People with large or high windows want the outside cleaned without leaning out or hiring a climber. They need a window cleaning robot: a small mains-fed machine that is set on an upright, framed pane, holds itself there and cleans the glass on its own. The user stays on one side, so it must work on single and sealed double glazing up to 40 mm thick. Its infrared handset must also work through the pane. One button must stop it without making it let go. The washable wiping material must come off by hand.

It mates with a bought 24 V adapter, whose 5.5 × 2.5 mm plug has an M8 × 0.75 collar, and with a 5 mm safety cord.

The maker is a small-appliance firm with its own moulding, assembly and board lines. Around it are the usual suppliers of sheet metal, extrusions, castings, sintered and machined parts, rubber, springs, textiles, printing and drives.

| Target or limit | Value |
|---|---|
| Volume | 50,000 a year |
| Cost ex works, without adapter | at most €50 |
| Size, for narrow panes and closed shutters | at most 320 × 160 × 115 mm |
| Mass, held out of a window in one hand | at most 1.3 kg |
| Carried besides: damp wiping material, hanging lead | 0.1 kg |
| Supply | 24 V, 80 W; no mains inside (IEC 60335-1, class III) |
| Cleaning time | at most 4 min per m² |
| Holding on after a mains failure | at least 20 min |
| Pull of the safety cord, along the pane | 1,470 N without parting |
| Running life | 120 h over 5 years |
| Surroundings | 5 to 40 °C, sun, spray, damp air |

## Design

**Holding on with the force that wipes**

I start with the weight. I allow 1.02 kg for the robot and 0.1 kg for lead and damp cloth, so 1.12 × 9.81 = 11 N pulls down the pane. Magnets would need a heavy second half on the far side, working across 40 mm of glazing. Suction doesn't care how thick the glass is.

Next, how to move. A box on two belts, with a cloth between them, is the obvious rival. Suppose suction presses it on with 76 N and friction is 0.5 everywhere. The belts must overcome the cloth's drag and still lift 11 N, which takes 65 % of the force. Only 27 N is left on the cloth, and that cloth merely drags.

Two round, cloth-covered pads use the force better. One stays put while the body swings about it; the other spins and scrubs; then they change roles. Both motors drive and clean.

The 160 mm limit allows cloths of 140 mm. With their axes 148 mm apart they clear each other by 8 mm and make the robot 288 mm long. Only a rim bears on the cloth, from 65.4 mm radius outwards, so each pad encloses 0.0134 m². At 2,800 Pa that gives 38 N, and at 0.5 friction 19 N of grip. One pad alone can therefore hold the weight, if nothing turns it. A 100 mm cloth with the same rim would grip with 9 N and slide.

For the cleaning time I take the free pad at 23 rpm and the swing at a sixth of that. A 60° step then takes 2.6 s and moves the robot's middle 74 mm. A swath of 0.26 m gives 0.0074 m²/s, or 2¼ minutes per square metre before overlaps and turns.

**One fan for two pads**

A fan over each pad would double the fan's cost and sit where the pad's shaft must go. One fan between them sucks through a low duct in the base. The duct's slanted sides leave room for the pad motors. Where they narrow it to about 32 × 6.8 mm, half of 6.5 l/s runs at 15 m/s, which costs about 130 Pa of velocity pressure.

A 65 mm impeller at 22,500 rpm has a tip speed of 77 m/s. The 2,800 Pa is 0.4 of density times speed squared, fair for seven backward blades. A 50 mm wheel at that speed would give 1,650 Pa.

The fan motor is 50 mm long, so I stand it upright and let it reach into a knob, which is also the handle. That puts the top at 100 mm. The air rises along the can inside a chimney, cools it, and leaves downwards under the knob's overhang. Damp air thus stays away from the boards and battery.

**Slow torque in a flat body**

Scrubbing asks 19 N × 0.067 m = 1.27 N m, and I allow 0.1 for the pad's lip seal: 1.37 N m. Lifting the body about a pad asks less, 11 N × 0.074 m = 0.81 N m.

A brushed 24 V motor gives 0.008 N m at 7,500 rpm. Upright, its can, terminals and shaft need 47.6 mm, and there are 43 mm between floor and deck. So it lies flat, and a worm turns the corner. A worm and 48-tooth wheel alone would give only about 0.2 N m, so a 9:60 spur pair goes first. The ratio is 320, and 0.008 × 320 × 0.54 = 1.38 N m at 23 rpm. A current limit holds the peak to 2.4 N m.

Laid straight across the body, the motor's far corner would be 73 mm from the pad's axis, outside the 68.5 mm end lobe. I turn the drive by 55° towards the waist, where it fits. The second drive is the same one turned half round, with the same parts.

Each pad shaft is 8 mm stainless steel in an 8 × 16 × 5 bearing below and a 5 × 11 × 5 one above. The lower one is rubber-sealed against the wet side. The upper one takes the pad's thrust into the gear lid. The worm runs in two 4 × 9 × 4 bearings trapped between base and lid. Each gear case is closed and greased.

**A cord that pulls with 1,470 N**

A plain hole in a 2 mm ABS floor would bear 1,470 / (5.8 × 2) = 127 MPa and tear. Each end therefore gets a die-cast zinc sleeve, with a 5.8 mm bore and rounded mouths. Its tang hooks behind two tall ribs of the base. They stand 30° to either side of the pull, so each leads 1,470 / (2 cos 30°) = 850 N into a gear-case wall.

**What the volume and the price decide**

At 50,000 a year the complicated parts are moulded and the flat ones die-cut or stamped. Shell, knob, base, lids and cloth rings are ABS, drawn for straight-pull moulds. The fan's hood and wheel are PA6-GF30, for heat and speed; the pad discs are PBT-GF30. The spur gears and worm wheels are acetal; the wheels' slanted teeth are hobbed, since no straight mould releases them. Worms and shafts are turned from stainless bar, pinions hobbed in brass.

The €50 settles the motors. Brushless ones would last longer but need three more costly drive stages, and 120 hours is a modest life. Thread-forming screws go straight into moulded bosses.

**Leads, assembly and service**

No lead crosses a turning joint or enters the duct; only the fan's own run in the damp air, down its chimney. Long ones are pressed into combs on the fan mount and gear lids. On the main board only the two pad motors share a plug type.

The base is built from above: cord sleeves, duct cover, both drives, the balanced fan, main board, battery. The finished shell is held over it while its two leads are plugged in, then closed with six screws from below. Discs and cloths come last. In service the cloth rings snap off by hand, which uncovers the end screws.

After a mains failure a 14.8 V, 0.8 Ah pack feeds the fan and the controller, but not the pad motors. At 1,500 Pa each pad is pressed on with 20 N, and two resting pads grip with 20 N against 11 N.

**The brief, line by line**

- Size: met, 288 × 140 × 100 mm over the cloths and knob, against 320 × 160 × 115.
- Mass: met on the estimate of 1.02 kg against 1.3; to be weighed.
- Carried load: to be tested. One pad's grip, 19 N or 14 N with the fan throttled hardest, exceeds the 11 N, but while the body swings that pad must also resist turning, and wet glass may give less friction. A level body turns it with 0.81 N m. At 14 N the rim resists at most 14 × 0.067 = 0.94 N m, so with the 11 N besides it slips unless the free pad helps. Both pads' forces must be worked out, and the fan may need more of the 80 W.
- 24 V: met. 80 W: met by a limit in the controller. At their ratings the fan takes 63 W, the pad motors 19 W, electronics 1 W and charging 6 W, 89 W in all. The controller therefore throttles the fan to what the others leave, here 80 - 26 = 54 W. Power goes with the cube of the fan's speed and suction with its square, so about 2,500 Pa remain and one pad grips with 17 N. With both pad motors at their current limit, 31 W, the fan keeps 42 W: 2,100 Pa and 14 N, above the 11 N alone.
- Class III: only 24 V enters; the standard's other clauses are to be tested.
- 4 min per m²: 2¼ min by calculation; to be tested with overlaps.
- 20 min on battery: 27 W for 20 min takes 9 of 11.8 Wh; to be tested cold and aged, as a pack that has lost a quarter is too small.
- Cord: to be tested. I expect about 48 MPa at spots in the ribs' fillets, where ABS yields near 42, so they may yield there without parting. If they part in the test, the 4.2 mm ribs or their 1.6 mm fillets must grow. A robot that has fallen with the full load needs a new base. Its user can't see that, so a yellow strip, 50 × 14 mm, is glued to the shell's waist and warns in three printed lines: "After any fall into the cord: do not use until base is replaced." The manual must say the same. The pull is to be tested at 40 °C too, where ABS yields sooner.
- Life: to be tested; the fan's brushes are the likely limit.
- Glazing: met, since neither grip nor drive depends on its thickness.
- Handset: a second receiver looks through a window in the base. The front cloth covers a corner of it, so its range is to be tested, also through coated glazing; if short, the window must move.
- Stop button: it cuts the pad drives and leaves the fan on; to be tested.
- Cleaning on its own: not shown; the control program must be tested on framed panes.
- Hand-changed cloths: the snaps' force and wear and the cloths' washing are to be tested.
- Plug and cord: met, with a 5.5 × 2.5 jack threaded M8 × 0.75 and 5.8 mm eyes.
- Surroundings: to be tested, above all white ABS in the sun, which may have to become ASA.
- Cost: not costed; to be added up against the €50 before release. One fan, brushed motors, twin drives and straight-pull moulds serve it.
- Volume: the processes suit it.

There are two more weak spots. The pad motors have no reserve at their rating, only up to the current limit, so their heating must be worked out. And the worm, at 8.2° lead, doesn't quite lock itself, so a hard twist by hand turns the motor.

design.py (build123d, millimetres) builds the pieces and their assembly, and ends with product, the parts list, where each made piece names the folder of its shop programs. Its other words: bodies: what moves as one, the first standing still; joins: how the copies of a body hold; joints: a tree, each at 0 in the pose drawn; holds_by: the pair that keeps a setting, or hand, or load; stops: copies that meet at the end of a range; couples: gears, screws, belts and cables; cables: drawn only; order: each copy with the way it comes from, and how far; show: about six seconds of the product at work; stands: false if it is held, hung or bolted down; mounted: what a wall, door or bench holds; yearly: how many are made in a year; spec: the ratings, loads, sizes and flows of such a product; drives: what moves each axis; tools: tool points with their payload. Part 1 of 3:

FILE: design.py
"""Twin-disc window cleaning robot. The pane is z = 0, the fan's axis is the origin, the panel end is +y."""

import functools
import math

from build123d import *


# ---- Plan: two lobes about the pad axes, joined by a hollow waist
PAD_Y = 74
LOBE_R = 68.5
WAIST = 63.3  # half width
WAIST_R = (PAD_Y**2 + WAIST**2 - LOBE_R**2) / (2 * (LOBE_R - WAIST))
WALL, RIB = 2, 1.2
DRAFT = 0.6  # on ribs and bosses

# ---- Heights above the pane
BASE_Z = 15  # underside of the base
FLOOR = BASE_Z + WALL
SEAM = 27
LEDGE = 37
DECK = 62
NECK_TOP = 88
TOP = 100
SPLIT = 33  # face between base and gear lids, and axis of worms and pad motors

# ---- Top shell; corners are (distance inside the rim or radius, height, rounding)
WALL_FOOT, WALL_HEAD, DECK_EDGE = (3, LEDGE + 1), (9, 55.5), (18, DECK)
SHELL_SIDE = [(0, SEAM), (0.3, LEDGE, 0.8), WALL_FOOT, (*WALL_HEAD, 1.5), (21.5, DECK + 2.5), (22, TOP)]
SHELL_ROOM = [(1.1, SEAM - 1), (1.2, SEAM + 2.2), (2.1, SEAM + 2.2), (2.3, LEDGE - 1.8), (4.5, LEDGE - 0.9), (10.7, 54.2, 1), (22.5, DECK + 0.8), (23, TOP)]
FOOT_R, FOOT_ROUND = 45.3, 22  # the neck's foot leaves the deck here
THROAT_R, THROAT_Z, THROAT_ROUND = 33.7, 67.4, 10
NECK_R = 33
NECK_OPENING, SPIGOT_Z = 45.4, 79.6  # the exhaust, and the spigot that takes it over from the fan mount
FILM = 0.5
PANEL_Y, PANEL_R = 72.5, 39.5
PANEL_BITE_Y, PANEL_BITE_R = -5.3, 56.5
SOUND_D, SOUND_STEP = 1.5, 5.5  # holes on two arcs about the panel's centre, degrees apart
SOUND_ROWS = [(46.2, 4), (42.2, 3)]
GRIP_LENGTH, GRIP_TAPER = 56.6, 6
GRIP_INNER_R, GRIP_SUNK, GRIP_PROUD = 36.5, 0.6, 0.6
STRIP_LENGTH, STRIP_WIDTH, STRIP_T = 50, 14, 0.3
STRIP_Z = 47.5
EYE_Y, EYE_D = 135, 5.8
NOTCH_W, NOTCH_Z = 12.6, LEDGE - 0.2
BUTTON_Y, BUTTON_D = -70.3, 18.4
JACK_Y = -94.8
LAMPS = [(x, 92) for x in (-8, 0, 8)]
RECEIVER_AT, RECEIVER_WINDOW = (17, 100), 11

# ---- Knob
KNOB_R, KNOB_TOP_R, KNOB_CHAMFER = 42, 41.3, 5
KNOB_SKIRT = 82
KNOB_DISC_D = 40.4
KNOB_SCREW_R, KNOB_SCREWS = 27.5, 4

# ---- Thread-forming screws and their holes
SCREW, PILOT, CLEAR, BOSS = 2.9, 2.3, 3.3, 6
SMALL_SCREW, SMALL_PILOT, SMALL_BOSS = 2.2, 1.75, 4.6
CASE_SCREW_R, CASE_SCREW_X = 55.5, 50  # about the pad axes, and at the waist
CASE_JOINT = 37  # shell bosses stand on the base's posts here

# ---- Base and duct
BASE_SIDE = [(5, BASE_Z, 3), (0.4, SEAM), (1.3, SEAM), (1.35, SEAM + 2)]
BASE_ROOM = [(6.5, FLOOR, 1.5), (2.6, SEAM), (2.4, SEAM + 3)]
DUCT_X, DUCT_Y, DUCT_ASIDE = 24, 60, 14  # half width, half length, and how far its slanted sides keep from the pad axes
DUCT_TOP, TUNNEL_T = 22.8, 1.5  # each end of the duct is a tunnel under a gear case
TUNNEL_R, PORT_R = 31, 36  # about a pad's axis: the end of the tunnel's roof, and of the port in the floor
GASKET_W, GASKET_T, GASKET_ROOM = 3, 1.5, 1
COVER_Z = DUCT_TOP + GASKET_ROOM
FLANGE_TOP = SPLIT + 3
EAR_D, FAN_EAR_D, FAN_EAR_R = 8.4, 6.8, 41.5
LID_FAN_ANGLE, COVER_FAN_ANGLE = 69, 137  # two of the fan's screws also hold the gear lids, and two the duct cover
WINDOW_AT, WINDOW_SIZE, WINDOW_T = (-51, 20.5), (10, 16), 1

# ---- Rope eyes. A die-cast sleeve lines each eye, and its tang hooks behind the T-shaped heads of two tall ribs of the base.
# Of 1470 N each rib leads 850 N on into a wall of the gear case: 33 MPa along its edge, 48 at spots in its fillets, and 160 MPa in the zinc hooks.
SLEEVE_D, SLEEVE_FOOT, SLEEVE_TOP, SLEEVE_DRAFT = 9.4, 23.5, NOTCH_Z - 0.9, 2.5
TANG_Z, TANG_T, TANG_RIM, TANG_PLAY, TANG_SCREW = 28.2, 3, 5.5, 0.25, (0, -24.5)  # it lies midway between the sleeve's mouths
ROPE_RIB, ROPE_RIB_ANGLE = 4.2, 30  # the ribs point at the eye
HEAD_R, HEAD_W, HEAD_FILLET, HEAD_TOP = (16.5, 22), 12.5, 1.6, 36  # from the eye
HEAD_CORE_D, HEAD_CORE_R = 3, 19.8

# ---- Pad drive: a pair of spur gears, then a single-start worm and its wheel
# Each drive has a frame of its own: the pad's axis is the origin, and x runs along worm and motor, aslant toward the waist.
DRIVE_TURN = -55
PRESSURE_ANGLE = 20
SPUR_M, PINION_TEETH, GEAR_TEETH, SPUR_SHIFT = 0.5, 9, 60, 0.35
PINION_BACKLASH, GEAR_BACKLASH = 0.02, 0.12
WORM_M, WORM_D, WHEEL_TEETH = 1, 7, 48
WORM_BACKLASH = 0.2  # it comes off the steel thread, and lets the moulded seats stand 0.27 too close
LEAD_ANGLE = math.degrees(math.asin(WORM_M / WORM_D))
LEAD = math.pi * WORM_M / math.cos(math.radians(LEAD_ANGLE))
WHEEL_D = WHEEL_TEETH * LEAD / math.pi
WORM_Y = (WHEEL_D + WORM_D) / 2
MOTOR_Y = WORM_Y - SPUR_M * (PINION_TEETH + GEAR_TEETH) / 2
WORM_THREAD, WORM_NECK, WORM_SPAN = 17, 4.3, 29  # thread's length, necks' diameter, length between the bearings
WORM_COLLAR, WORM_COLLAR_W = 5.4, 1.2
GEAR_SEAT_D, WORM_CENTRE = 3.7, 1.5  # the seat is knurled, and a bearing passes over the knurl's crests; its end has a centre hole
JOURNAL_PLAY, END_PLAY, PLASTIC_PRESS, METAL_PRESS = 0.01, 0.2, 0.06, 0.02
BEARING_PRESS = 0.006  # k5
SEAT_PRESS, SEAT_PLAY = 0.08, 0.03  # of the lower pad bearing in the base, and of the upper one in the lid
SEAT_LAND = 3  # 65 N from the worm are 2 MPa on it
GEAR_HUB_X, GEAR_X, GEAR_W, PINION_W = 21.2, 24.8, 3, 3.5
WHEEL_W, WHEEL_HUB_D, WHEEL_RIM_R, WHEEL_WEB = 7, 12.4, 20.8, 3
PLATE_X, PLATE_T, PLATE_R = 29.7, 1.5, 15.5  # the heads of the motor's screws pass between plate and spur gear
PLATE_HOLDER = (PLATE_X - 1.2, PLATE_X + 3.6)
CASE_WALL, WHEEL_ROOM, WORM_ROOM = 1.8, 26.2, 5.4  # the closed gear case: its lower half is part of the base
HOOD_X, HOOD_R = 23.6, 16  # room round the spur gear
ROOF = 37.5  # underside of the lid over the worm wheel
HUMP_END, HUMP_Z, CRADLE_X = 61, 38.5, 60
WORM_BEARING, LOWER_BEARING, UPPER_BEARING = (4, 9, 4), (8, 16, 5), (5, 11, 5)  # 684, 688, 685: bore, outside, width
RINGS = {WORM_BEARING: (5.6, 7.4), LOWER_BEARING: (10.6, 13.4), UPPER_BEARING: (7.1, 8.9)}
SHOULDER_X = WORM_SPAN / 2 + WORM_BEARING[2] + END_PLAY / 2
PILLAR_X, PILLAR_W = (WORM_SPAN / 2, SHOULDER_X + CASE_WALL), 12.6
SHAFT_D, SHAFT_FLATS, SHAFT_COLLAR = 8, 5.5, 10
SHAFT_FOOT, HUB_TOP = 9, 16.5
COLLAR_Z = FLOOR + LOWER_BEARING[2]
WHEEL_SEAT, WHEEL_TOP, UPPER_Z = COLLAR_Z + 2, 36, 37
SHAFT_THREAD, SHAFT_THREAD_L = 3, 8
# Can motors: diameter, length, end cap, tabs, shaft, its length, boss, its height, screws apart, their thread
PAD_MOTOR = dict(d=27.7, length=37.8, cap=5.5, tabs=3.5, shaft=2.3, reach=6.3, boss=10, boss_h=2, screws=16, thread=2.5)
FAN_MOTOR = dict(d=35.8, length=50, cap=7, tabs=6, shaft=3.175, reach=13, boss=13, boss_h=4.5, screws=25, thread=3)
TAB_PLACE = 0.33  # of the can's diameter, from the axis

# ---- Pad
CLOTH_R, CLOTH_T, HEM_R, CLOTH_STRETCH = 70, 3, 57, 1.4
DISC_R, DISC_TOP, DISC_T = 51, 12.2, 1.7
DISC_RIBS, KEY_RIBS, KEY_R = 12, 48, 44  # ribs from the hub; with short ones they are 48 at the rim, and any gap takes a tooth of the ring
DISC_WINDOW_R, DISC_CENTRE_TOP = (19, 30.5), 10.6
HUB_D, HUB_FLOOR = 13, 1.5
RING_R, RING_UNDER, RING_TOP, RING_RIBS = CLOTH_R - CLOTH_T + CLOTH_STRETCH, 4.6, 6.2, 24
RIM_W = 3  # the rim alone bears on the cloth: disc and ribs stand back from it
SEAT_R = DISC_R - 2.4  # inner edge of the ledge that the disc's skirt stands on
TEETH, TOOTH_W, TOOTH_R, TOOTH_Z = 12, 4.5, (45.8, SEAT_R + 0.2), (7, 10.1)  # heights of the gable's eaves and ridge
COLLAR_R, COLLAR_T, COLLAR_TOP = DISC_R + 0.15, 1.4, 10.5
FINGERS, FINGER_W, FINGER_T, FINGER_TOP, SLIT = 4, 6.5, 1, 14.2, 1.2
BARB, BARB_W, BARB_Z, BARB_RISE = 0.9, 4.5, DISC_TOP - 0.05, 0.3  # it laps the disc by 0.7, and its back stands at 72 degrees to the pull
SEAL_R, SEAL_LIP_R, SEAL_PRESS, SEAL_STRETCH = 32.5, 38, 0.5, 0.65

# ---- Fan
WELL_R, WELL_FLOOR, INLET_R = 36, COVER_Z + WALL, 14.2
IMPELLER_R, EYE_R, IMPELLER_T = 32.5, 12.5, 1.4
SHROUD_TOP, BACK_Z, BLADE_SUNK = 28, 33, 0.3
DIRECTOR_W, DIRECTOR_H = 0.45, 0.3  # a ridge of 60 degrees on each blade's edge starts the ultrasonic weld; the shroud then settles by its height
BLADES, BLADE_T = 7, 1.3
BLADE_LINE = [(14.5, 0), (23, -36), (31.5, -56)]  # radius, angle
BALANCE_RIM = (3, 1.2)  # width and height of the stock for balancing
INSERT_D, INSERT_GROOVE = 6, (0.5, 1.5)  # depth and width
FAN_Z, FAN_PLATE = 40.5, 3  # front face of the fan motor
MOUNT_WAIST, MOUNT_TOP, MOUNT_THROAT_R, MOUNT_EAR_T, VANES = 46, 83, 24, 2.5, 6
CHIMNEY_T = 1.4

# ---- Electrics
BOARD_T = 1.6
MAIN_Z, MAIN_R, MAIN_EDGE_Y, MAIN_EDGE_X = 47.5, 50, 46, -44
MAIN_CUT_X, MAIN_CUT_ALONG = 15.5, 20  # the corner that clears the motor: in the robot's frame, and along x of the drive's
MAIN_POSTS, MAIN_ROOF_POST = [(-39, 51), (-35, 102), (35, 102)], (9, 63.5)
SENSOR_AT, SENSOR_W, SENSOR_H, SENSOR_PORT = (-30, 88), 7, 3.5, 3  # over a tap inside the front pad's lip seal
TUBE_D, TUBE_WALL, TUBE_Z, TUBE_L = 5, 1.1, 38.7, 5
SIDE_AT, SIDE_SIZE, SIDE_Z, SIDE_SCREW_Y = (-51, 28), (14, 42), 25, (-17, 4)
BUTTON_BOARD, BUTTON_BOARD_TOP, BUTTON_SCREW_X = (38, 20), 51, 15
SWITCH_W, SWITCH_BODY, SWITCH_H, SWITCH_KEY, SWITCH_TRAVEL = 5.8, 5.5, 10, (3, 2), 2
KEY_SOCKET = 2
SWITCH_PRELOAD, BUTTON_TRAVEL = 0.3, 1.2  # the switch closes at 1, so the button stops midway between that and its end
BUTTON_PADS = [(7.5, 7), (11.2, 7)]
JACK_THREAD, JACK_PROUD, JACK_NUT, JACK_NUT_H, JACK_TAGS = 8, 6.5, 11, 2, 46
BATTERY_AT, BATTERY_SIZE, BATTERY_PAD = (43.3, -65.5), (29, 54, 29), (14, 44, 1)
# JST side-entry sockets: pitch, width beyond the pins, height, depth, pins behind the mouth, pins' section, amperes a way
SERIES = {"XH": dict(pitch=2.5, ends=4.9, height=6.1, depth=7, back=9.2, pin=0.64, amps=3), "PH": dict(pitch=2, ends=3.9, height=4.8, depth=6, back=6.25, pin=0.5, amps=2)}
PLUG_OUT = 2
FRONT = Pos(0, PAD_Y) * Rot(0, 0, DRIVE_TURN)
# Sockets: series and ways, middle of the mouth, turn (0: the mouth faces -y). Only the two pad motors have the same plug.
MAIN_SOCKETS = {
    "J1": (("XH", 4), (-20, MAIN_EDGE_Y), 0),  # supply, two ways a pole
    "J2": (("XH", 3), (8.5, MAIN_EDGE_Y), 0),  # battery and thermistor
    "J3": (("XH", 5), (-5.25, MAIN_EDGE_Y), 0),  # fan, two ways a pole and an empty one
    "J4": (("XH", 2), tuple((FRONT * Pos(MAIN_CUT_ALONG, 40.5)).position)[:2], DRIVE_TURN + 90),  # front pad motor
    "J5": (("XH", 2), (MAIN_EDGE_X, 68), -90),  # rear pad motor
    "J6": (("PH", 2), (-30.5, MAIN_EDGE_Y), 0),  # button
    "J7": (("PH", 4), (MAIN_EDGE_X, 80), -90),  # side board
}
SIDE_SOCKET = (("PH", 4), (SIDE_AT[0], SIDE_AT[1] + SIDE_SIZE[1] / 2), 180)
# Combs that the leads are pressed into, two cores to a slot
POWER_CORE, SMALL_CORE = 1.5, 1.1
COMB_T, COMB_TOOTH, COMB_DEPTH = 1.8, 1.1, 4
MOUNT_COMB, MOUNT_COMB_Z, MOUNT_COMB_ANGLES = (POWER_CORE, POWER_CORE, SMALL_CORE, SMALL_CORE), 49, (205, 160, 340, 25)
ROOF_COMB, ROOF_COMB_AT = (POWER_CORE, POWER_CORE), Rot(0, 0, -115) * Pos(11, 0, 40.4)
HUMP_COMB, HUMP_COMB_AT = (SMALL_CORE,), Pos(56, MOTOR_Y - COMB_TOOTH - SMALL_CORE / 2, 49.5) * Rot(0, 0, 90)
FAN_LEAD_X = [2.6 * (k - 1.5) for k in range(4)]  # slots in the top of the fan mount, which the shell's spigot closes

UP = (Align.CENTER, Align.CENTER, Align.MIN)
DOWN = (Align.CENTER, Align.CENTER, Align.MAX)
ENDS = (Rot(0, 0, 0), Rot(0, 0, 180))  # the two drives are alike, half a turn apart
FRAMES = [turn * FRONT for turn in ENDS]


# ================================================================ Tools of the drawing board
def polar(r, angle, y=0):
    return r * math.cos(math.radians(angle)), y + r * math.sin(math.radians(angle))


def both_ends(points):
    return [*points, *[(-x, -y) for x, y in points]]


CASE_SCREWS = both_ends([polar(CASE_SCREW_R, 45, PAD_Y), polar(CASE_SCREW_R, 135, PAD_Y), (CASE_SCREW_X, 0)])
CASE_RIB_ANGLES = (45, 135, 0, 225, 315, 180)
TOWER_R, EAR_OUT = WHEEL_ROOM + CASE_WALL, EAR_D / 2 + 0.1
LID_EARS = [Rot(0, 0, 185) * Pos(TOWER_R + EAR_OUT, 0), Pos(6, WORM_Y + WORM_ROOM + CASE_WALL + EAR_OUT) * Rot(0, 0, 90), Pos(PLATE_HOLDER[0] + CASE_WALL + EAR_OUT, 33)]
LID_SCREWS = [tuple((frame * ear).position)[:2] for frame in FRAMES for ear in LID_EARS]
FAN_EARS = [turn * Rot(0, 0, angle) * Pos(FAN_EAR_R, 0) for angle in (LID_FAN_ANGLE, COVER_FAN_ANGLE) for turn in ENDS]
FAN_SCREWS = [tuple(ear.position)[:2] for ear in FAN_EARS]
COVER_SCREWS = FAN_SCREWS[2:]
LID_FAN_SCREW, LID_POST = (tuple((FRONT.inverse() * Pos(*spot)).position)[:2] for spot in (FAN_SCREWS[0], MAIN_ROOF_POST))
ROPE_RIBS = [Rot(0, 0, side * ROPE_RIB_ANGLE - 90) for side in (1, -1)]
EYES = [turn * Pos(0, EYE_Y) for turn in ENDS]
KNOB_SCREW_ANGLES = [45 + k * 360 / KNOB_SCREWS for k in range(KNOB_SCREWS)]
SIDE_SCREWS = [(SIDE_AT[0], SIDE_AT[1] + y) for y in SIDE_SCREW_Y]
BUTTON_SCREWS = [(x, BUTTON_Y) for x in (-BUTTON_SCREW_X, BUTTON_SCREW_X)]
SOUND_HOLES = [polar(r, 90 + SOUND_STEP * (k - (count - 1) / 2), PANEL_Y) for r, count in SOUND_ROWS for k in range(count)]


def outline(corners, plane=Plane.XZ):
    """A closed outline; a corner's third number rounds it."""
    with BuildSketch() as sketch:
        with BuildLine():
            Polyline(*[corner[:2] for corner in corners], close=True)
        make_face()
        for x, y, *rounding in corners:
            if rounding:
                fillet(sketch.vertices().sort_by_distance((x, y, 0))[0], rounding[0])
    return plane * sketch.sketch


def turned(corners):
    with BuildPart() as part:
        revolve(outline(corners), Axis.Z)
    return part.part


def lean(height, angle=DRAFT):
    return abs(height) * math.tan(math.radians(angle))


def post(d, root, tip, draft=DRAFT):
    """A drafted pin, d across at its tip. Cut away, it is a drafted pocket."""
    return turned([(0, root), (d / 2 + lean(tip - root, draft), root), (d / 2, tip), (0, tip)])


def pin(d, mouth, end, lead_in=0.0):
    """A plain hole, with a lead-in at its mouth."""
    way = math.copysign(lead_in, end - mouth)
    rim = [(d / 2 + lead_in, mouth), (d / 2, mouth + way)] if lead_in else [(d / 2, mouth)]
    return turned([(0, mouth), *rim, (d / 2, end), (0, end)])


def bearing_seat(d, mouth, end):
    """A moulded seat: a lead-in and a funnel, then a land without draft that bears all round."""
    way = math.copysign(1, end - mouth)
    land = end - way * SEAT_LAND
    r = d / 2 + lean(land - mouth, 2)
    return turned([(0, mouth), (r + 0.4, mouth), (r, mouth + 0.4 * way), (d / 2, land), (d / 2, end), (0, end)])


def pilot(d, mouth, end):
    """The cored hole of a thread-forming screw: a lead-in, then draft."""
    way, r = math.copysign(0.35, end - mouth), d / 2 + 0.03
    return turned([(0, mouth), (r + 0.35, mouth), (r, mouth + way), (r - lean(end - mouth), end), (0, end)])


def block(x, y, root, tip, draft=DRAFT):
    """A drafted rib or pad that spans x and y at its tip."""
    grow = 2 * lean(tip - root, draft)
    with BuildPart() as part:
        with BuildSketch(Plane((sum(x) / 2, sum(y) / 2, root), x_dir=(1, 0, 0), z_dir=(0, 0, tip - root))):
            Rectangle(abs(x[1] - x[0]) + grow, abs(y[1] - y[0]) + grow)
        extrude(amount=abs(tip - root), taper=draft)
    return part.part


def rib(start, end, thickness, top):
    """A rib on the base's floor, from point to point."""
    x, y = end[0] - start[0], end[1] - start[1]
    return Pos(*start) * Rot(0, 0, math.degrees(math.atan2(y, x))) * block((0, math.hypot(x, y)), across(thickness), BASE_Z + 1, top)


def comb_slots(cores):
    return [COMB_TOOTH * (k + 1) + sum(cores[:k]) + d / 2 for k, d in enumerate(cores)]


def comb(cores, root):
    """The slots lie side by side along x, with their floors at z = 0."""
    with BuildPart() as part:
        add(block((0, sum(cores) + COMB_TOOTH * (len(cores) + 1)), across(COMB_T), root, COMB_DEPTH))
        for x, d in zip(comb_slots(cores), cores):
            add(block(across(d, x), across(2 * COMB_T), COMB_DEPTH + 1, 0), mode=Mode.SUBTRACT)
    return part.part


def at(points, part):
    return [Pos(*point) * part for point in points]


def across(width, centre=0):
    return centre - width / 2, centre + width / 2


def arch(r, x, y, way):
    """Half a barrel along x on the split face, above it (way 1) or below (-1), with drafted ends."""
    with BuildPart() as part:
        with BuildSketch(Plane.YZ.offset(x[0] - 1)):
            with Locations((y, SPLIT)):
                Circle(r)
        extrude(amount=x[1] - x[0] + 2)
        add(block(x, across(2 * r + 2, y), SPLIT, SPLIT + way * (r + 0.5)), mode=Mode.INTERSECT)
    return part.part


def waisted(side):
    """The body's plan, with the given side all round."""
    low, high, far = side[0][1], side[-1][1], WAIST + WAIST_R
    lobe = turned([(0, low), *[(LOBE_R - inset, *rest) for inset, *rest in side], (0, high)])
    hollow = turned([(0, low - 1), (WAIST_R + 30, low - 1), (WAIST_R + 30, low), *[(WAIST_R + inset, *rest) for inset, *rest in side], (0, high)])
    with BuildPart() as kite:
        extrude(outline([(far, 0), (0, PAD_Y), (-far, 0), (0, -PAD_Y)], Plane.XY.offset(low)), high - low, dir=(0, 0, 1))
    with BuildPart() as end:
        add(Pos(0, PAD_Y) * Rot(0, 0, -90) * lobe)
        add(kite.part, mode=Mode.SUBTRACT)
    with BuildPart() as body:
        add(kite.part)
        add([turn * Pos(far, 0) * hollow for turn in ENDS], mode=Mode.SUBTRACT)
        add([turn * end.part for turn in ENDS])
    return body.part


# ================================================================ Top shell and trim
def foot(depth):
    """Deck, foot and neck as corners from the outside in, so far under the surface."""
    slope = math.atan2(THROAT_Z - DECK, FOOT_R - THROAT_R)
    return [
        (FOOT_R - depth * math.tan(slope / 2), DECK - depth, FOOT_ROUND + depth),
        (THROAT_R - depth, THROAT_Z - depth * math.tan(math.pi / 4 - slope / 2), THROAT_ROUND + depth),
        (NECK_R - depth, NECK_TOP - depth),
    ]


def under_deck(depth):
    reach = PAD_Y + LOBE_R + 5
    return turned([(0, BASE_Z), (reach, BASE_Z), (reach, DECK - depth), *foot(depth), (0, NECK_TOP - depth)])


def notch(width, floor, mouth):
    """The U-shaped cut at a rope eye, open toward the end of the body."""
    with BuildPart() as part:
        with BuildSketch(Plane((0, EYE_Y + 8, mouth), x_dir=(1, 0, 0), z_dir=(0, 0, floor - mouth))):
            SlotCenterToCenter(16, width + 2 * lean(floor - mouth, 1.5), rotation=90)
        extrude(amount=abs(floor - mouth), taper=1.5)
    return part.part


def panel_plan(grow=0.0):
    with BuildSketch() as plan:
        with Locations((0, PANEL_Y)):
            Circle(PANEL_R + grow)
        with Locations((0, PANEL_BITE_Y)):
            Circle(PANEL_BITE_R - grow, mode=Mode.SUBTRACT)
        fillet([v for v in plan.vertices() if v.Y < PANEL_Y - 10], 0.6 + grow)
    return plan.sketch


def grip_patch(proud, edge, grow=0.0):
    """The skin of the neck's foot on the +x side, out to edge."""
    inner, outer = (GRIP_LENGTH / 2 + grow + way * lean(run, GRIP_TAPER) for way, run in ((-1, WAIST - DECK_EDGE[0]), (1, DECK_EDGE[0])))
    with BuildPart() as part:
        add(under_deck(-proud))
        add(under_deck(GRIP_SUNK), mode=Mode.SUBTRACT)
        extrude(outline([(0, -inner), (WAIST, -outer), (WAIST, outer), (0, inner)], Plane.XY), TOP, dir=(0, 0, 1), mode=Mode.INTERSECT)
        add(pin(2 * (GRIP_INNER_R - grow), DECK - 3, TOP), mode=Mode.SUBTRACT)
        with Locations((WAIST + WAIST_R, 0)):
            add(pin(2 * (WAIST_R + WAIST - edge), DECK - 3, TOP), mode=Mode.SUBTRACT)
    return part.part


WALL_LEAN = math.atan2(WALL_HEAD[0] - WALL_FOOT[0], WALL_HEAD[1] - WALL_FOOT[1])
STRIP_INSET = WALL_FOOT[0] + (STRIP_Z - WALL_FOOT[1]) * math.tan(WALL_LEAN)
STRIP_R = (WAIST_R + STRIP_INSET) / math.cos(WALL_LEAN)
STRIP_PLACE = Plane((WAIST - STRIP_INSET, 0, STRIP_Z), x_dir=(0, 1, 0), z_dir=(math.cos(WALL_LEAN), 0, math.sin(WALL_LEAN))).location


@functools.cache
def make_top_shell():
    inside = DECK - WALL
    with BuildPart() as room:
        add(waisted(SHELL_ROOM))
        add(under_deck(WALL), mode=Mode.INTERSECT)
        # Screw bosses, each tied to the wall
        for (x, y), angle in zip(CASE_SCREWS, CASE_RIB_ANGLES):
            with Locations(Pos(x, y) * Rot(0, 0, angle)):
                add(post(BOSS, DECK, CASE_JOINT), mode=Mode.SUBTRACT)
                add(block((1, 14), across(1), DECK, CASE_JOINT + 2), mode=Mode.SUBTRACT)
        # Walls behind the notches
        with Locations(*ENDS):
            add(notch(NOTCH_W + 2 * WALL, NOTCH_Z - 1.9, DECK), mode=Mode.SUBTRACT)
        # The spigot that enters the fan mount's chimney
        spigot = MOUNT_THROAT_R + 0.15
        add(turned([(0, SPIGOT_Z), (spigot - 0.5, SPIGOT_Z), (spigot, SPIGOT_Z + 0.8), (spigot + lean(NECK_TOP - SPIGOT_Z), NECK_TOP), (0, NECK_TOP)]), mode=Mode.SUBTRACT)
        # Ribs that keep the battery down
        with Locations(*[(0, BATTERY_AT[1] + y) for y in (-14, 0, 14)]):
            add(block((BATTERY_AT[0] - 6, LOBE_R), across(1), DECK, FLOOR + BATTERY_PAD[2] + BATTERY_SIZE[2] + 0.8), mode=Mode.SUBTRACT)
        # Light tubes, and the bosses of the button's board
        with Locations(*LAMPS):
            add(post(5.6, DECK, inside - 7), mode=Mode.SUBTRACT)
        with Locations(*BUTTON_SCREWS):
            add(post(SMALL_BOSS, DECK, BUTTON_BOARD_TOP), mode=Mode.SUBTRACT)
    with BuildPart() as shell:
        add(waisted(SHELL_SIDE))
        add(under_deck(0), mode=Mode.INTERSECT)
        add(room.part, mode=Mode.SUBTRACT)
        for turn in ENDS:
            with Locations(turn):
                add(notch(NOTCH_W, NOTCH_Z, DECK + 1), mode=Mode.SUBTRACT)
                add(grip_patch(1.5, WAIST - DECK_EDGE[0] + 1, 0.1), mode=Mode.SUBTRACT)
        with Locations((0, EYE_Y), (0, -EYE_Y)):
            add(pin(EYE_D + 0.4, NOTCH_Z, SEAM, 0.3), mode=Mode.SUBTRACT)  # this lip lies on the sleeve's mouth
            add(pin(SLEEVE_D + 0.2, NOTCH_Z - 1.9, SLEEVE_TOP, 0.3), mode=Mode.SUBTRACT)
        with Locations(*CASE_SCREWS):
            add(pilot(PILOT, CASE_JOINT, CASE_JOINT + 18), mode=Mode.SUBTRACT)
        # Panel end
        extrude(Plane.XY.offset(DECK) * panel_plan(0.15), -FILM, mode=Mode.SUBTRACT)
        with Locations(*SOUND_HOLES):
            add(pin(SOUND_D, DECK + 1, inside - 1), mode=Mode.SUBTRACT)
        with Locations(*LAMPS):
            add(post(3, inside - 7, DECK), mode=Mode.SUBTRACT)
        with Locations(RECEIVER_AT):
            add(pin(RECEIVER_WINDOW, DECK, inside - 1), mode=Mode.SUBTRACT)
        # Jack end
        with Locations((0, BUTTON_Y)):
            add(pin(BUTTON_D + 0.5, inside, DECK + 1, 0.3), mode=Mode.SUBTRACT)
        with Locations((0, JACK_Y)):
            add(pin(JACK_THREAD + 0.2, inside, DECK + 1, 0.3), mode=Mode.SUBTRACT)
        with Locations(*BUTTON_SCREWS):
            add(pilot(SMALL_PILOT, BUTTON_BOARD_TOP, inside), mode=Mode.SUBTRACT)
        # Top of the neck: the way out for the air, and holes for the knob's screws
        add(post(NECK_OPENING, NECK_TOP + 1, SPIGOT_Z - 1), mode=Mode.SUBTRACT)
        with Locations(*[polar(KNOB_SCREW_R, angle) for angle in KNOB_SCREW_ANGLES]):
            add(pin(CLEAR, NECK_TOP, NECK_TOP - 3), mode=Mode.SUBTRACT)
    return shell.part


@functools.cache
def make_knob():
    top_r, inside = KNOB_TOP_R, TOP - 2.2
    with BuildPart() as room:
        revolve(outline([(0, KNOB_SKIRT), (KNOB_R - WALL, KNOB_SKIRT), (top_r - WALL, TOP - KNOB_CHAMFER - 0.9, 1), (top_r - KNOB_CHAMFER - 0.7, inside, 1), (0, inside)]), Axis.Z)
        # Bosses stand on the neck; ribs reach down outside it and centre the knob
        with Locations(*[Rot(0, 0, angle) for angle in KNOB_SCREW_ANGLES]):
            add(Pos(KNOB_SCREW_R, 0) * post(BOSS, TOP, NECK_TOP), mode=Mode.SUBTRACT)
            add(block((KNOB_SCREW_R + 1, NECK_R + 1.5), across(0.9), TOP, NECK_TOP + 1), mode=Mode.SUBTRACT)
            add(block((NECK_R + 0.35, KNOB_R), across(1), TOP, NECK_TOP - 3), mode=Mode.SUBTRACT)
    with BuildPart() as knob:
        revolve(outline([(0, TOP - FILM), (KNOB_DISC_D / 2 + 0.15, TOP - FILM), (KNOB_DISC_D / 2 + 0.15, TOP), (top_r - KNOB_CHAMFER, TOP, 1),
                         (top_r, TOP - KNOB_CHAMFER, 1), (KNOB_R, KNOB_SKIRT, 0.6), (0, KNOB_SKIRT)]), Axis.Z)
        add(room.part, mode=Mode.SUBTRACT)
        with Locations(*[polar(KNOB_SCREW_R, angle) for angle in KNOB_SCREW_ANGLES]):
            add(pilot(PILOT, NECK_TOP, inside), mode=Mode.SUBTRACT)
    return knob.part


def make_panel():
    with BuildPart() as panel:
        extrude(panel_plan(), FILM)
    return panel.part


def make_knob_disc():
    with BuildPart() as disc:
        Cylinder(KNOB_DISC_D / 2, FILM, align=UP)
    return disc.part


def make_grip():
    with BuildPart() as grip:
        add(grip_patch(GRIP_PROUD, WAIST - DECK_EDGE[0] - 0.2))
    return grip.part


def make_side_strip():
    half = math.degrees(STRIP_LENGTH / 2 / STRIP_R)
    with BuildPart() as strip:
        with BuildSketch(Plane.XZ):
            with BuildLine():
                CenterArc((0, STRIP_R), STRIP_R - STRIP_T / 2, -90 - half, 2 * half)
            trace(line_width=STRIP_T)
        extrude(amount=STRIP_WIDTH / 2, both=True)
    return strip.part


def make_button():
    r, under, top, key = BUTTON_D / 2, DECK - WALL, DECK + 1.2, BUTTON_BOARD_TOP + SWITCH_H - SWITCH_PRELOAD
    with BuildPart() as button:
        # The flange stops on the deck; the skirt stops on the board once the switch has closed
        revolve(outline([
            (0, top), (r - 0.05, top, 0.8), (r, under), (r + 1.4, under), (r + 1.4, under - 1.2), (r, under - 1.2),
            (r - 0.1, BUTTON_BOARD_TOP + BUTTON_TRAVEL), (r - 1.2, BUTTON_BOARD_TOP + BUTTON_TRAVEL), (r - 1.4, top - 1.5, 0.5),
            (2.7, top - 1.5), (2.6, key - KEY_SOCKET), (0, key - KEY_SOCKET)]), Axis.Z)
        with BuildSketch(Plane.XY.offset(key)):  # the stem is pushed on the switch's key
            Rectangle(*[side - PLASTIC_PRESS for side in SWITCH_KEY])
        extrude(amount=-KEY_SOCKET, mode=Mode.SUBTRACT)
    return button.part


# ================================================================ Base and duct
def duct_plan(grow):
    """The low air duct from pad to pad; its slanted sides run beside the motors."""
    with BuildSketch() as plan:
        Rectangle(2 * (DUCT_X + grow), 2 * (DUCT_Y + grow))
        Rectangle(4 * DUCT_Y, 2 * (PAD_Y * math.cos(math.radians(DRIVE_TURN)) - DUCT_ASIDE + grow), rotation=DRIVE_TURN, mode=Mode.INTERSECT)
    return plan.sketch


def duct(grow, root, tip):
    """The duct's plan as a drafted solid that has its size at the root."""
    with BuildPart() as part:
        extrude(Plane((0, 0, root), x_dir=(1, 0, 0), z_dir=(0, 0, tip - root)) * (duct_plan(grow) if tip > root else duct_plan(grow).mirror(Plane.XZ)), abs(tip - root), taper=DRAFT)
    return part.part


def under_cases(r, top):
    """What lies within r of the two pad axes, up to top."""
    return at([(0, PAD_Y), (0, -PAD_Y)], post(2 * r, BASE_Z - 1, top, 3))


def gear_case(grow, root, tip):
    """The plan of a gear case as a drafted solid: rooms for wheel, worm and spur gears."""
    end = PLATE_HOLDER[0] + grow
    with BuildPart() as part:
        add(post(2 * (WHEEL_ROOM + grow), root, tip))
        add(block((-SHOULDER_X - grow, end), (MOTOR_Y - PLATE_R + 0.2 - grow, WORM_Y + WORM_ROOM + grow), root, tip))
        add(block((HOOD_X - grow, end), (MOTOR_Y, WORM_Y + HOOD_R + grow), root, tip))
    return part.part


def pillars(root):
    return [block([side * x for x in PILLAR_X], across(PILLAR_W, WORM_Y), root, SPLIT) for side in (-1, 1)]


PLATE_SLOT = across(PLATE_T + END_PLAY, PLATE_X + PLATE_T / 2)
CAN_ROOM = PAD_MOTOR["d"] / 2 + 0.1
HEAD_ROOM = PAD_MOTOR["screws"] / 2 + 3  # from the motor's axis, for the heads of its screws


def drive_seats(way):
    """Half seats of the worm's bearings and the slot's mouth for the motor's plate, with lead-ins, in the lid (way 1) or the base (-1)."""
    _, outside, _ = WORM_BEARING
    relief = RINGS[WORM_BEARING][1] + 0.2  # so that a shoulder touches the outer ring alone
    with BuildPart() as seats:
        with Locations(Pos(0, WORM_Y, SPLIT) * Rot(0, 90, 0)):
            add([pin(outside, -SHOULDER_X, SHOULDER_X), pin(relief, -SHOULDER_X - 0.6, PILLAR_X[1] + 0.5)])
        add(block(across(2 * SHOULDER_X - 0.1), across(outside - 0.5, WORM_Y), SPLIT, SPLIT + way, 25))
        add(block(PLATE_SLOT, across(2 * PLATE_R - 0.2, MOTOR_Y), SPLIT, SPLIT + way, 20))
        add(arch(CAN_ROOM, (PLATE_X + 1, HUMP_END + 2), MOTOR_Y, way))
    return seats.solids()


def case_half():
    """The lower half of one gear case, in the drive's frame."""
    with BuildPart() as half:
        add(gear_case(CASE_WALL, BASE_Z + 1, SPLIT))
        add(gear_case(0, SPLIT + 1, BASE_Z), mode=Mode.SUBTRACT)
        add([*pillars(BASE_Z + 1), block(PLATE_HOLDER, across(2 * (PLATE_R + CASE_WALL), MOTOR_Y), BASE_Z + 1, SPLIT)])
        add(post(2 * WHEEL_ROOM, SPLIT + 1, BASE_Z), mode=Mode.SUBTRACT)
        add(drive_seats(-1), mode=Mode.SUBTRACT)
        # Slots core out the pillars and leave each bearing on three broad lands
        add([block([side * x for x in (PILLAR_X[0] - 1, SHOULDER_X - 0.2)], across(2.4, WORM_Y + y), SPLIT, BASE_Z) for side in (-1, 1) for y in across(4.4)], mode=Mode.SUBTRACT)
        add(block(PLATE_SLOT, across(2 * PLATE_R - 0.1, MOTOR_Y), SPLIT + 1, BASE_Z), mode=Mode.SUBTRACT)
        add(block((PLATE_X - 2, PLATE_X + 0.1), across(PAD_MOTOR["boss"] + 1, MOTOR_Y), SPLIT + 1, SPLIT - HEAD_ROOM), mode=Mode.SUBTRACT)
        # The lower bearing's seat is tied to the wall all round
        add(post(LOWER_BEARING[1] + 2 * WALL, BASE_Z + 1, COLLAR_Z + 0.5))
        with BuildPart(mode=Mode.PRIVATE) as spokes:
            with PolarLocations(0, 6, 15):
                add(rib((LOWER_BEARING[1] / 2 + 1, 0), (2 * WORM_Y, 0), 1.6, COLLAR_Z))
            add(gear_case(0.5, BASE_Z, SPLIT), mode=Mode.INTERSECT)
        add(spokes.part)
        # The motor's cradle, whose shoulder also carries the duct cover
        with BuildPart(mode=Mode.PRIVATE) as cradle:
            add(rib((CRADLE_X, GASKET_W - DUCT_ASIDE), (CRADLE_X, MOTOR_Y + CAN_ROOM - 1), WALL, COVER_Z))
            add(arch(CAN_ROOM, across(2 * WALL, CRADLE_X), MOTOR_Y, -1), mode=Mode.SUBTRACT)
        add([cradle.part, rib((CRADLE_X, 1 - DUCT_ASIDE), (CRADLE_X, 0), WALL, DUCT_TOP - 1)])
        # Bosses that reach into the lid's ears and locate it
        with Locations(*LID_EARS):
            add([post(BOSS, BASE_Z + 1, SPLIT + 1), rib((-EAR_OUT - 0.5, 0), (-1.5, 0), 3, SPLIT - 0.5)])
        add([rib(LID_FAN_SCREW, (PLATE_HOLDER[1] - 0.8, MOTOR_Y - PLATE_R - 0.9), WALL, SPLIT - 0.5), rib(LID_FAN_SCREW, (LID_FAN_SCREW[0], 1 - DUCT_ASIDE), 4, DUCT_TOP - 1)])
    return half.part


def rope_rib(length, foot, top):
    """A rib along +x from the eye, with its head; foot and top are (height, how much larger it is there)."""
    front, back = HEAD_R
    with BuildPart() as part:
        sections = []
        for z, grow in (foot, top):
            wing, flank = HEAD_W / 2 + grow, ROPE_RIB / 2 + grow
            half = [(front - grow, wing, 0.6 + grow), (back + grow, wing, 0.6 + grow), (back + grow, flank, HEAD_FILLET - grow), (length + grow, flank)]
            sections.append(outline([*[(x, -y, *rest) for x, y, *rest in half], *half[::-1]], Plane.XY.offset(z)))
        loft(sections, ruled=True)
    return part.part


def rope_anchor():
    """Behind the front eye. One rib ends on the worm's end of the gear case; the other runs on through a boss into the wheel's wall."""
    top, eye, wall = SPLIT - 0.5, Pos(0, EYE_Y), WORM_Y + WORM_ROOM + CASE_WALL
    with BuildPart() as anchor:
        for turn, length, case_screw in zip(ROPE_RIBS, (31, 40), CASE_SCREWS):
            add(eye * turn * rope_rib(length, (BASE_Z + 1, lean(HEAD_TOP - BASE_Z - 1)), (HEAD_TOP, 0)))
            ramp = outline([(HEAD_R[1] + 1.5, HEAD_TOP), (HEAD_R[1] + 6, top), (length + 1, top), (length + 1, HEAD_TOP)])  # down to the lid's face
            extrude(eye * turn * ramp, ROPE_RIB, both=True, mode=Mode.SUBTRACT)
            root, knee, boss = (tuple((eye * spot).position)[:2] for spot in (turn * Pos(HEAD_R[1] + 1, 0), turn * Pos(HEAD_R[1] + TANG_RIM - 1, 0), Pos(*TANG_SCREW)))
            add([rib(knee, case_screw, WALL, TANG_Z), rib(root, boss, WALL + 0.4, TANG_Z)])  # the tang lies on these
        add([eye * Pos(*TANG_SCREW) * post(BOSS, BASE_Z + 1, TANG_Z), rib((0, EYE_Y - NOTCH_W / 2 - 1), (0, PAD_Y), WALL, TANG_Z)])
        add(rib((LID_SCREWS[0][0] - 0.8, LID_SCREWS[0][1]), polar(WHEEL_ROOM + 0.4, 162, PAD_Y), ROPE_RIB - 1, top))
        add(FRONT * rib((-PILLAR_X[1] - 1.5, wall), (LID_EARS[1].position.X, wall), CASE_WALL, top))
        add(Pos(0, PAD_Y) * post(2 * WHEEL_ROOM + 1, SPLIT, BASE_Z), mode=Mode.SUBTRACT)
    return anchor.part


@functools.cache
def make_base():
    eye_floor = SLEEVE_FOOT + 1
    with BuildPart() as room:
        add(waisted(BASE_ROOM))
        with Locations(*ENDS):  # over the hollows that clear the rope
            add(notch(NOTCH_W + 2 * WALL, eye_floor + 1.8, BASE_Z), mode=Mode.SUBTRACT)
        for (x, y), angle in zip(CASE_SCREWS, CASE_RIB_ANGLES):
            with Locations(Pos(x, y) * Rot(0, 0, angle)):
                add(block((1, 14), across(RIB), BASE_Z, SEAM - 1), mode=Mode.SUBTRACT)
        for y in across(BATTERY_SIZE[1] + 2.4, BATTERY_AT[1]):
            add(block((BATTERY_AT[0] - 10, LOBE_R), across(RIB, y), BASE_Z, SEAM - 1), mode=Mode.SUBTRACT)
    with BuildPart() as air:  # the duct, open above between the gear cases, and open below under them
        add(duct(0, DUCT_TOP + 0.5, FLOOR))
        add(under_cases(TUNNEL_R, DUCT_TOP), mode=Mode.SUBTRACT)
        add(under_cases(TOWER_R + 1, SPLIT), mode=Mode.SUBTRACT)
    tunnels = [duct(0, BASE_Z, DUCT_TOP - TUNNEL_T) & under for under in under_cases(TUNNEL_R, DUCT_TOP)]
    ports = [duct(0, BASE_Z, FLOOR) & under for under in under_cases(PORT_R, FLOOR)]
    with BuildPart() as pad_hole:
        add([bearing_seat(LOWER_BEARING[1] - SEAT_PRESS, COLLAR_Z + 0.5, FLOOR), pin(HUB_D + 1, BASE_Z, FLOOR)])
    with BuildPart() as eye:
        add([notch(NOTCH_W, eye_floor, BASE_Z - 1), Pos(0, EYE_Y) * pin(SLEEVE_D + 0.4, SEAM, BASE_Z)])
    with BuildPart() as case_hole:  # the screw goes in from below, and the shell's boss sits in the top
        add([post(6.2, BASE_Z, CASE_JOINT - WALL), pin(CLEAR, BASE_Z + 1, CASE_JOINT), pin(BOSS + 0.3, CASE_JOINT + 1, CASE_JOINT, 0.4)])
    with BuildPart() as board_post:
        add([post(BOSS, BASE_Z + 1, MAIN_Z), block(across(11), across(1), BASE_Z + 1, SEAM - 3)])
    with BuildPart() as tap:  # the pressure tube's seat
        add([Pos(*SENSOR_AT) * post(TUBE_D + 3, BASE_Z + 1, TUBE_Z + 4), rib(SENSOR_AT, (0.82 * SENSOR_AT[0], PAD_Y + 0.82 * (SENSOR_AT[1] - PAD_Y)), 3.6, SPLIT - 0.5)])
    with BuildPart() as tap_hole:
        add([post(SENSOR_PORT + 0.6, BASE_Z, TUBE_Z), pin(TUBE_D - 0.2, TUBE_Z + 4, TUBE_Z, 0.4)])
    with BuildPart() as window:  # for the side board's lamp and receiver
        with BuildSketch(Plane.XY.offset(BASE_Z)):
            RectangleRounded(WINDOW_SIZE[0] + 0.3, WINDOW_SIZE[1] + 0.3, 1.6)
        extrude(amount=WINDOW_T)
        with BuildSketch(Plane.XY.offset(BASE_Z)):
            RectangleRounded(WINDOW_SIZE[0] - 3, WINDOW_SIZE[1] - 3, 1)
        extrude(amount=WALL)
    with BuildPart() as head_cores:  # from both sides
        with Locations(*[turn * Pos(HEAD_CORE_R, 0) for turn in ROPE_RIBS]):
            add([post(HEAD_CORE_D, BASE_Z, TANG_Z - 1), post(HEAD_CORE_D - 0.6, HEAD_TOP, TANG_Z + TANG_T + 1)])
    half, anchor = case_half(), rope_anchor()
    with BuildPart() as base:
        add(waisted(BASE_SIDE))
        add(room.part, mode=Mode.SUBTRACT)
        add([duct(WALL, BASE_Z + 1, DUCT_TOP), *at(CASE_SCREWS, post(9.2, BASE_Z + 1, CASE_JOINT + 1)), *at(MAIN_POSTS, board_post.part), *at(SIDE_SCREWS, post(SMALL_BOSS, BASE_Z + 1, SIDE_Z))])
        add([frame * solid for frame in FRAMES for solid in half.solids()])
        add([*[turn * anchor for turn in ENDS], tap.part, *at(FAN_SCREWS, post(BOSS, BASE_Z + 1, SPLIT))])
        add([rib((x, y), (math.copysign(DUCT_X + 1, x), y), WALL, DUCT_TOP - 1) for x, y in COVER_SCREWS])
        add([air.part, *tunnels, *ports], mode=Mode.SUBTRACT)
        add([
            *[frame * pad_hole.part for frame in FRAMES], *[turn * eye.part for turn in ENDS], *at(CASE_SCREWS, case_hole.part), *at([WINDOW_AT], window.part), Pos(*SENSOR_AT) * tap_hole.part,
            *at(LID_SCREWS, pilot(PILOT, SPLIT + 1, FLOOR)), *at(FAN_SCREWS, pilot(PILOT, SPLIT, FLOOR)),
            *at(SIDE_SCREWS, pilot(SMALL_PILOT, SIDE_Z, FLOOR)),
            *[place * Pos(*TANG_SCREW) * pilot(PILOT, TANG_Z, FLOOR) for place in EYES], *[place * core for place in EYES for core in head_cores.solids()],
            *at(MAIN_POSTS, pilot(PILOT, MAIN_Z, MAIN_Z - 10)), *at(MAIN_POSTS, post(3.2, BASE_Z, MAIN_Z - 12))], mode=Mode.SUBTRACT)
    return base.part


def hump_room():
    """What the hump over a motor leaves open below it."""
    with BuildPart() as room:
        add(arch(CAN_ROOM, (PLATE_X + 1, HUMP_END + 1), MOTOR_Y, 1))
        with Locations((PLATE_HOLDER[1], MOTOR_Y, SPLIT)):
            Box(HUMP_END + 1 - PLATE_HOLDER[1], 2 * CAN_ROOM + 1.4, HUMP_Z - SPLIT, align=(Align.MIN, Align.CENTER, Align.MIN))
    return room.part

@functools.cache
def make_gear_lid():
    """It shuts one gear case, which holds 3 g of grease for plastics, and keeps the worm's bearings and the motor in their seats."""
    roof_top = ROOF + CASE_WALL
    _, socket_d, socket_h = UPPER_BEARING
    with BuildPart() as room:
        add(gear_case(0, SPLIT, ROOF))
        add(pillars(ROOF + 1), mode=Mode.SUBTRACT)
        add(post(2 * WHEEL_ROOM, SPLIT, ROOF))
        add(post(socket_d + 2 * WALL, ROOF + 1, UPPER_Z - 0.4), mode=Mode.SUBTRACT)
        add([bearing_seat(socket_d + SEAT_PLAY, UPPER_Z - 0.4, UPPER_Z + socket_h), pin(RINGS[UPPER_BEARING][1] + 0.4, UPPER_Z, UPPER_Z + socket_h + 0.6)])
        add([arch(WORM_ROOM, across(WORM_SPAN - 0.2), WORM_Y, 1), arch(HOOD_R, (HOOD_X, PLATE_HOLDER[0] - 0.2), WORM_Y, 1)])
        add([arch(HEAD_ROOM, (PLATE_X - 1.8, PLATE_X + 0.1), MOTOR_Y, 1), arch(PLATE_R + 0.1, PLATE_SLOT, MOTOR_Y, 1)])
    with BuildPart() as hump:
        add(arch(CAN_ROOM + 1.6, (PLATE_X + 2, HUMP_END), MOTOR_Y, 1))
        split(bisect_by=Plane.XY.offset(HUMP_Z))
    with BuildPart() as lid:
        add(gear_case(CASE_WALL, SPLIT, roof_top))
        add([arch(WORM_ROOM + CASE_WALL - 0.2, (0.2 - PILLAR_X[1], HOOD_X), WORM_Y, 1), arch(HOOD_R + CASE_WALL, (HOOD_X - CASE_WALL, PLATE_HOLDER[0] + CASE_WALL - 0.3), WORM_Y, 1)])
        add([arch(PLATE_R + CASE_WALL, (PLATE_X - 3.4, PLATE_HOLDER[1]), MOTOR_Y, 1), hump.part])
        with BuildSketch(Plane.XY.offset(SPLIT)):
            with Locations(*[ear * Pos(-2.5, 0) for ear in LID_EARS]):
                SlotCenterToCenter(5, EAR_D)
            with Locations(Pos(*LID_FAN_SCREW) * Rot(0, 0, -15) * Pos(-4, 0)):
                SlotCenterToCenter(8, FAN_EAR_D)
        extrude(amount=FLANGE_TOP - SPLIT)
        add(post(socket_d + 2 * WALL, ROOF + 1, UPPER_Z + socket_h + 2.4))
        for offset in across(socket_d + 2 * WALL - RIB):  # grid of stiffening ribs
            add([block(across(RIB, offset), (-WHEEL_ROOM + 2, WORM_Y - 4), ROOF + 1, roof_top + 1), block((2 - WHEEL_ROOM, WHEEL_ROOM - 2), across(RIB, offset), ROOF + 1, roof_top + 1)])
        add([Pos(*LID_POST) * post(BOSS, ROOF + 1, MAIN_Z), ROOF_COMB_AT * comb(ROOF_COMB, -2), HUMP_COMB_AT * comb(HUMP_COMB, -2)])
        add([room.part, *drive_seats(1)], mode=Mode.SUBTRACT)
        with Locations(*LID_EARS):
            add([pin(CLEAR, SPLIT, FLANGE_TOP), pin(BOSS + 0.15, SPLIT, SPLIT + 1, 0.3)], mode=Mode.SUBTRACT)
        add([Pos(*LID_FAN_SCREW) * pin(CLEAR, SPLIT, FLANGE_TOP), Pos(*LID_POST) * pilot(PILOT, MAIN_Z, ROOF + 1.4)], mode=Mode.SUBTRACT)
    return lid.part


def cover_plan(grow):
    """The duct's plan between the two gear cases."""
    with BuildSketch() as plan:
        add(duct_plan(grow))
        Rectangle(4 * DUCT_X, 2 * (DUCT_Y - 4 + grow), mode=Mode.INTERSECT)
        with Locations((0, PAD_Y), (0, -PAD_Y)):
            Circle(TUNNEL_R + 0.1 - grow, mode=Mode.SUBTRACT)
        fillet(plan.vertices(), 0.8)
    return plan.sketch


@functools.cache
def make_duct_cover():
    with BuildPart() as cover:
        extrude(Plane.XY.offset(COVER_Z) * cover_plan(GASKET_W - 0.4), WALL)
        add(post(2 * WELL_R + 3.3, COVER_Z, FLANGE_TOP))
        with Locations(*ENDS):  # ribs that keep the far corners down on the gasket
            add(block(across(RIB, -DUCT_X - 1), (COVER_SCREWS[0][1], DUCT_Y - 3), COVER_Z + 1, WELL_FLOOR + 4))
        # Two cups slip over bosses of the base and locate the cover
        add(at(COVER_SCREWS, post(BOSS + 3, COVER_Z, FLANGE_TOP)))
        with Locations(*COVER_SCREWS):
            add([post(BOSS + 0.25, COVER_Z, SPLIT), pin(BOSS + 0.4, COVER_Z, COVER_Z + 0.6, 0.4), pin(CLEAR, SPLIT, FLANGE_TOP)], mode=Mode.SUBTRACT)
        # The impeller's well, with the inlet in its floor
        revolve(outline([(0, COVER_Z), (INLET_R, COVER_Z), (INLET_R, WELL_FLOOR), (WELL_R - 0.1, WELL_FLOOR, 1.2), (WELL_R, FLANGE_TOP - 0.4),
                         (WELL_R + 0.4, FLANGE_TOP), (0, FLANGE_TOP)]), Axis.Z, mode=Mode.SUBTRACT)
    return cover.part


def make_duct_gasket():
    """One closed loop, on the duct's walls and the ends of the tunnels' roofs."""
    with BuildPart() as gasket:
        with BuildSketch():
            add(cover_plan(GASKET_W - 0.5))
            add(cover_plan(-0.5), mode=Mode.SUBTRACT)
        extrude(amount=GASKET_T)
    return gasket.part


def make_window():
    with BuildPart() as window:
        with BuildSketch():
            RectangleRounded(*WINDOW_SIZE, 1.5)
        extrude(amount=WINDOW_T)
    return window.part


def tube(d, wall, length):
    with BuildPart() as part:
        with BuildSketch():
            Circle(d / 2)
            Circle(d / 2 - wall, mode=Mode.SUBTRACT)
        extrude(amount=length)
    return part.part


@functools.cache
def make_rope_sleeve():
    """About the eye's axis. The bore is narrowest at the tang, and both its mouths are rounded for the rope."""
    r, bore, down, up = SLEEVE_D / 2, EYE_D / 2, TANG_Z - SLEEVE_FOOT, SLEEVE_TOP - TANG_Z
    wing, tail = HEAD_W / 2 + TANG_RIM, HEAD_R[1] + TANG_RIM
    half = [(r - 1, 1), *[(*tuple((ROPE_RIBS[0] * Pos(x, y)).position)[:2], 3) for x, y in ((HEAD_R[0] - 3, wing), (tail, wing), (tail, 1 - wing))]]
    slot = rope_rib(tail + 1, (TANG_Z, TANG_PLAY), (TANG_Z + TANG_T, TANG_PLAY + lean(TANG_T, SLEEVE_DRAFT)))
    with BuildPart() as sleeve:
        extrude(outline([*half[::-1], *[(-x, *rest) for x, *rest in half]], Plane.XY.offset(TANG_Z)), TANG_T, taper=SLEEVE_DRAFT)
        add([turn * slot for turn in ROPE_RIBS], mode=Mode.SUBTRACT)
        revolve(outline([(0, SLEEVE_FOOT), (r - lean(down, 1.5), SLEEVE_FOOT, 0.5), (r, TANG_Z), (r - lean(up, 1.5), SLEEVE_TOP, 0.4), (0, SLEEVE_TOP)]), Axis.Z)
        revolve(outline([(0, SLEEVE_FOOT - 1), (r, SLEEVE_FOOT - 1), (r, SLEEVE_FOOT), (bore + lean(down, SLEEVE_DRAFT), SLEEVE_FOOT, 0.9), (bore, TANG_Z),
                         (bore + lean(up, SLEEVE_DRAFT), SLEEVE_TOP, 0.6), (r, SLEEVE_TOP), (r, SLEEVE_TOP + 1), (0, SLEEVE_TOP + 1)]), Axis.Z, mode=Mode.SUBTRACT)
        add(Pos(*TANG_SCREW) * post(CLEAR + 0.3, TANG_Z + TANG_T, TANG_Z, 3.5), mode=Mode.SUBTRACT)
    return sleeve.part


def make_pressure_tube():
    return tube(TUBE_D, TUBE_WALL, TUBE_L)


def make_battery_pad():
    with BuildPart() as pad:
        with BuildSketch():
            RectangleRounded(*BATTERY_PAD[:2], 2)
        extrude(amount=BATTERY_PAD[2])
    return pad.part


# ================================================================ Pad drive
def teeth(module, count, shift=0.0, backlash=0.0, helix=0.0):
    """An involute gear's outline, with a tooth on +x."""
    involute = lambda a: math.tan(a) - a
    slant = math.cos(math.radians(helix))
    angle = math.atan(math.tan(math.radians(PRESSURE_ANGLE)) / slant)
    pitch_r = module * count / slant / 2
    base_r, tip_r, root_r = pitch_r * math.cos(angle), pitch_r + module * (1 + shift), pitch_r - module * (1.25 - shift)
    half = (math.pi / 2 + 2 * shift * math.tan(math.radians(PRESSURE_ANGLE))) / count - backlash / (2 * pitch_r)
    start = max(base_r, root_r)
    flank = [(r, math.degrees(half + involute(angle) - involute(math.acos(min(base_r / r, 1))))) for r in (start, start + 0.45 * (tip_r - start), tip_r)]
    step, foot_angle = 360 / count, flank[0][1]
    with BuildSketch() as gear:
        with BuildLine():
            for k in range(count):
                for side in (-1, 1):
                    ThreePointArc(*[polar(r, k * step + side * a) for r, a in flank])
                    if start > root_r:
                        Line(polar(root_r, k * step + side * foot_angle), polar(start, k * step + side * foot_angle))
                Line(polar(tip_r, k * step - flank[2][1]), polar(tip_r, k * step + flank[2][1]))
                Line(polar(root_r, k * step + foot_angle), polar(root_r, (k + 1) * step - foot_angle))
        make_face()
    return gear.sketch


def flatted(d, flats):
    with BuildSketch() as plan:
        Circle(d / 2)
        Rectangle(d + 1, flats, mode=Mode.INTERSECT)
    return plan.sketch


PINION_BORE = PAD_MOTOR["shaft"] - METAL_PRESS


def make_pinion():
    with BuildPart() as pinion:
        extrude(teeth(SPUR_M, PINION_TEETH, SPUR_SHIFT, PINION_BACKLASH), PINION_W)
        add(pin(PINION_BORE, PINION_W, 0, 0.2), mode=Mode.SUBTRACT)
    return pinion.part


def make_spur_gear():
    """Its teeth stand on z = 0, the hub hangs below."""
    hub = GEAR_X - GEAR_HUB_X
    with BuildPart() as gear:
        extrude(teeth(SPUR_M, GEAR_TEETH, -SPUR_SHIFT, GEAR_BACKLASH), GEAR_W)
        with Locations((0, 0, GEAR_W)):
            add(turned([(4, 0), (4.1, -1.2), (11.9, -1.2), (12, 0)]), mode=Mode.SUBTRACT)
        add(post(7.4, 0, -hub))
        add(pin(GEAR_SEAT_D - PLASTIC_PRESS, -hub, GEAR_W, 0.3), mode=Mode.SUBTRACT)
    return gear.part


WORM_TIP_R, WORM_ROOT_R = WORM_D / 2 + WORM_M, WORM_D / 2 - 1.25 * WORM_M
WORM_ENDS = (-WORM_SPAN / 2 - WORM_BEARING[2], GEAR_X + GEAR_W)
WORM_ROOT_W = LEAD / 2 + WORM_BACKLASH - 2.5 * WORM_M * math.tan(math.radians(PRESSURE_ANGLE))
WORM_GROOVE_Z = LEAD / 4  # where a groove crosses +x


def worm_corners():
    journal, seat, neck, collar, thread = (d / 2 for d in (WORM_BEARING[0] + BEARING_PRESS, GEAR_SEAT_D, WORM_NECK, WORM_COLLAR, WORM_THREAD))
    cone, shoulder = WORM_TIP_R - neck, WORM_SPAN / 2
    half = [(WORM_TIP_R, thread - 1.2), (neck, thread - 1.2 + cone), (neck, shoulder - WORM_COLLAR_W), (collar, shoulder - WORM_COLLAR_W), (collar, shoulder), (journal, shoulder)]
    return [(journal - 0.3, WORM_ENDS[0]), (journal, WORM_ENDS[0] + 0.3), *[(r, -z) for r, z in half[::-1]], *half,
            (journal, GEAR_HUB_X - 0.6), (seat, GEAR_HUB_X), (seat, WORM_ENDS[1] - 0.3), (seat - 0.3, WORM_ENDS[1])]


@functools.cache
def make_worm():
    mouth = WORM_ROOT_W / 2 + (WORM_TIP_R + 0.1 - WORM_ROOT_R) * math.tan(math.radians(PRESSURE_ANGLE))
    with BuildPart() as groove:
        with BuildLine() as path:
            Helix(LEAD, LEAD, WORM_D / 2)
        sweep(outline([(WORM_ROOT_R, -WORM_ROOT_W / 2), (WORM_TIP_R + 0.1, -mouth), (WORM_TIP_R + 0.1, mouth), (WORM_ROOT_R, WORM_ROOT_W / 2)]), path.line, is_frenet=True)
    with BuildPart() as worm:
        add(Rot(0, 0, 37) * turned([(0, WORM_ENDS[0]), *worm_corners(), (0, WORM_ENDS[1])]))
        for k in range(-4, 3):
            add(Pos(0, 0, WORM_GROOVE_Z + k * LEAD) * groove.part, mode=Mode.SUBTRACT)
        add(Pos(0, 0, WORM_ENDS[1]) * turned([(0, 0), (WORM_CENTRE / 2, 0), (0, -lean(WORM_CENTRE / 2, 60))]), mode=Mode.SUBTRACT)
    return worm.part
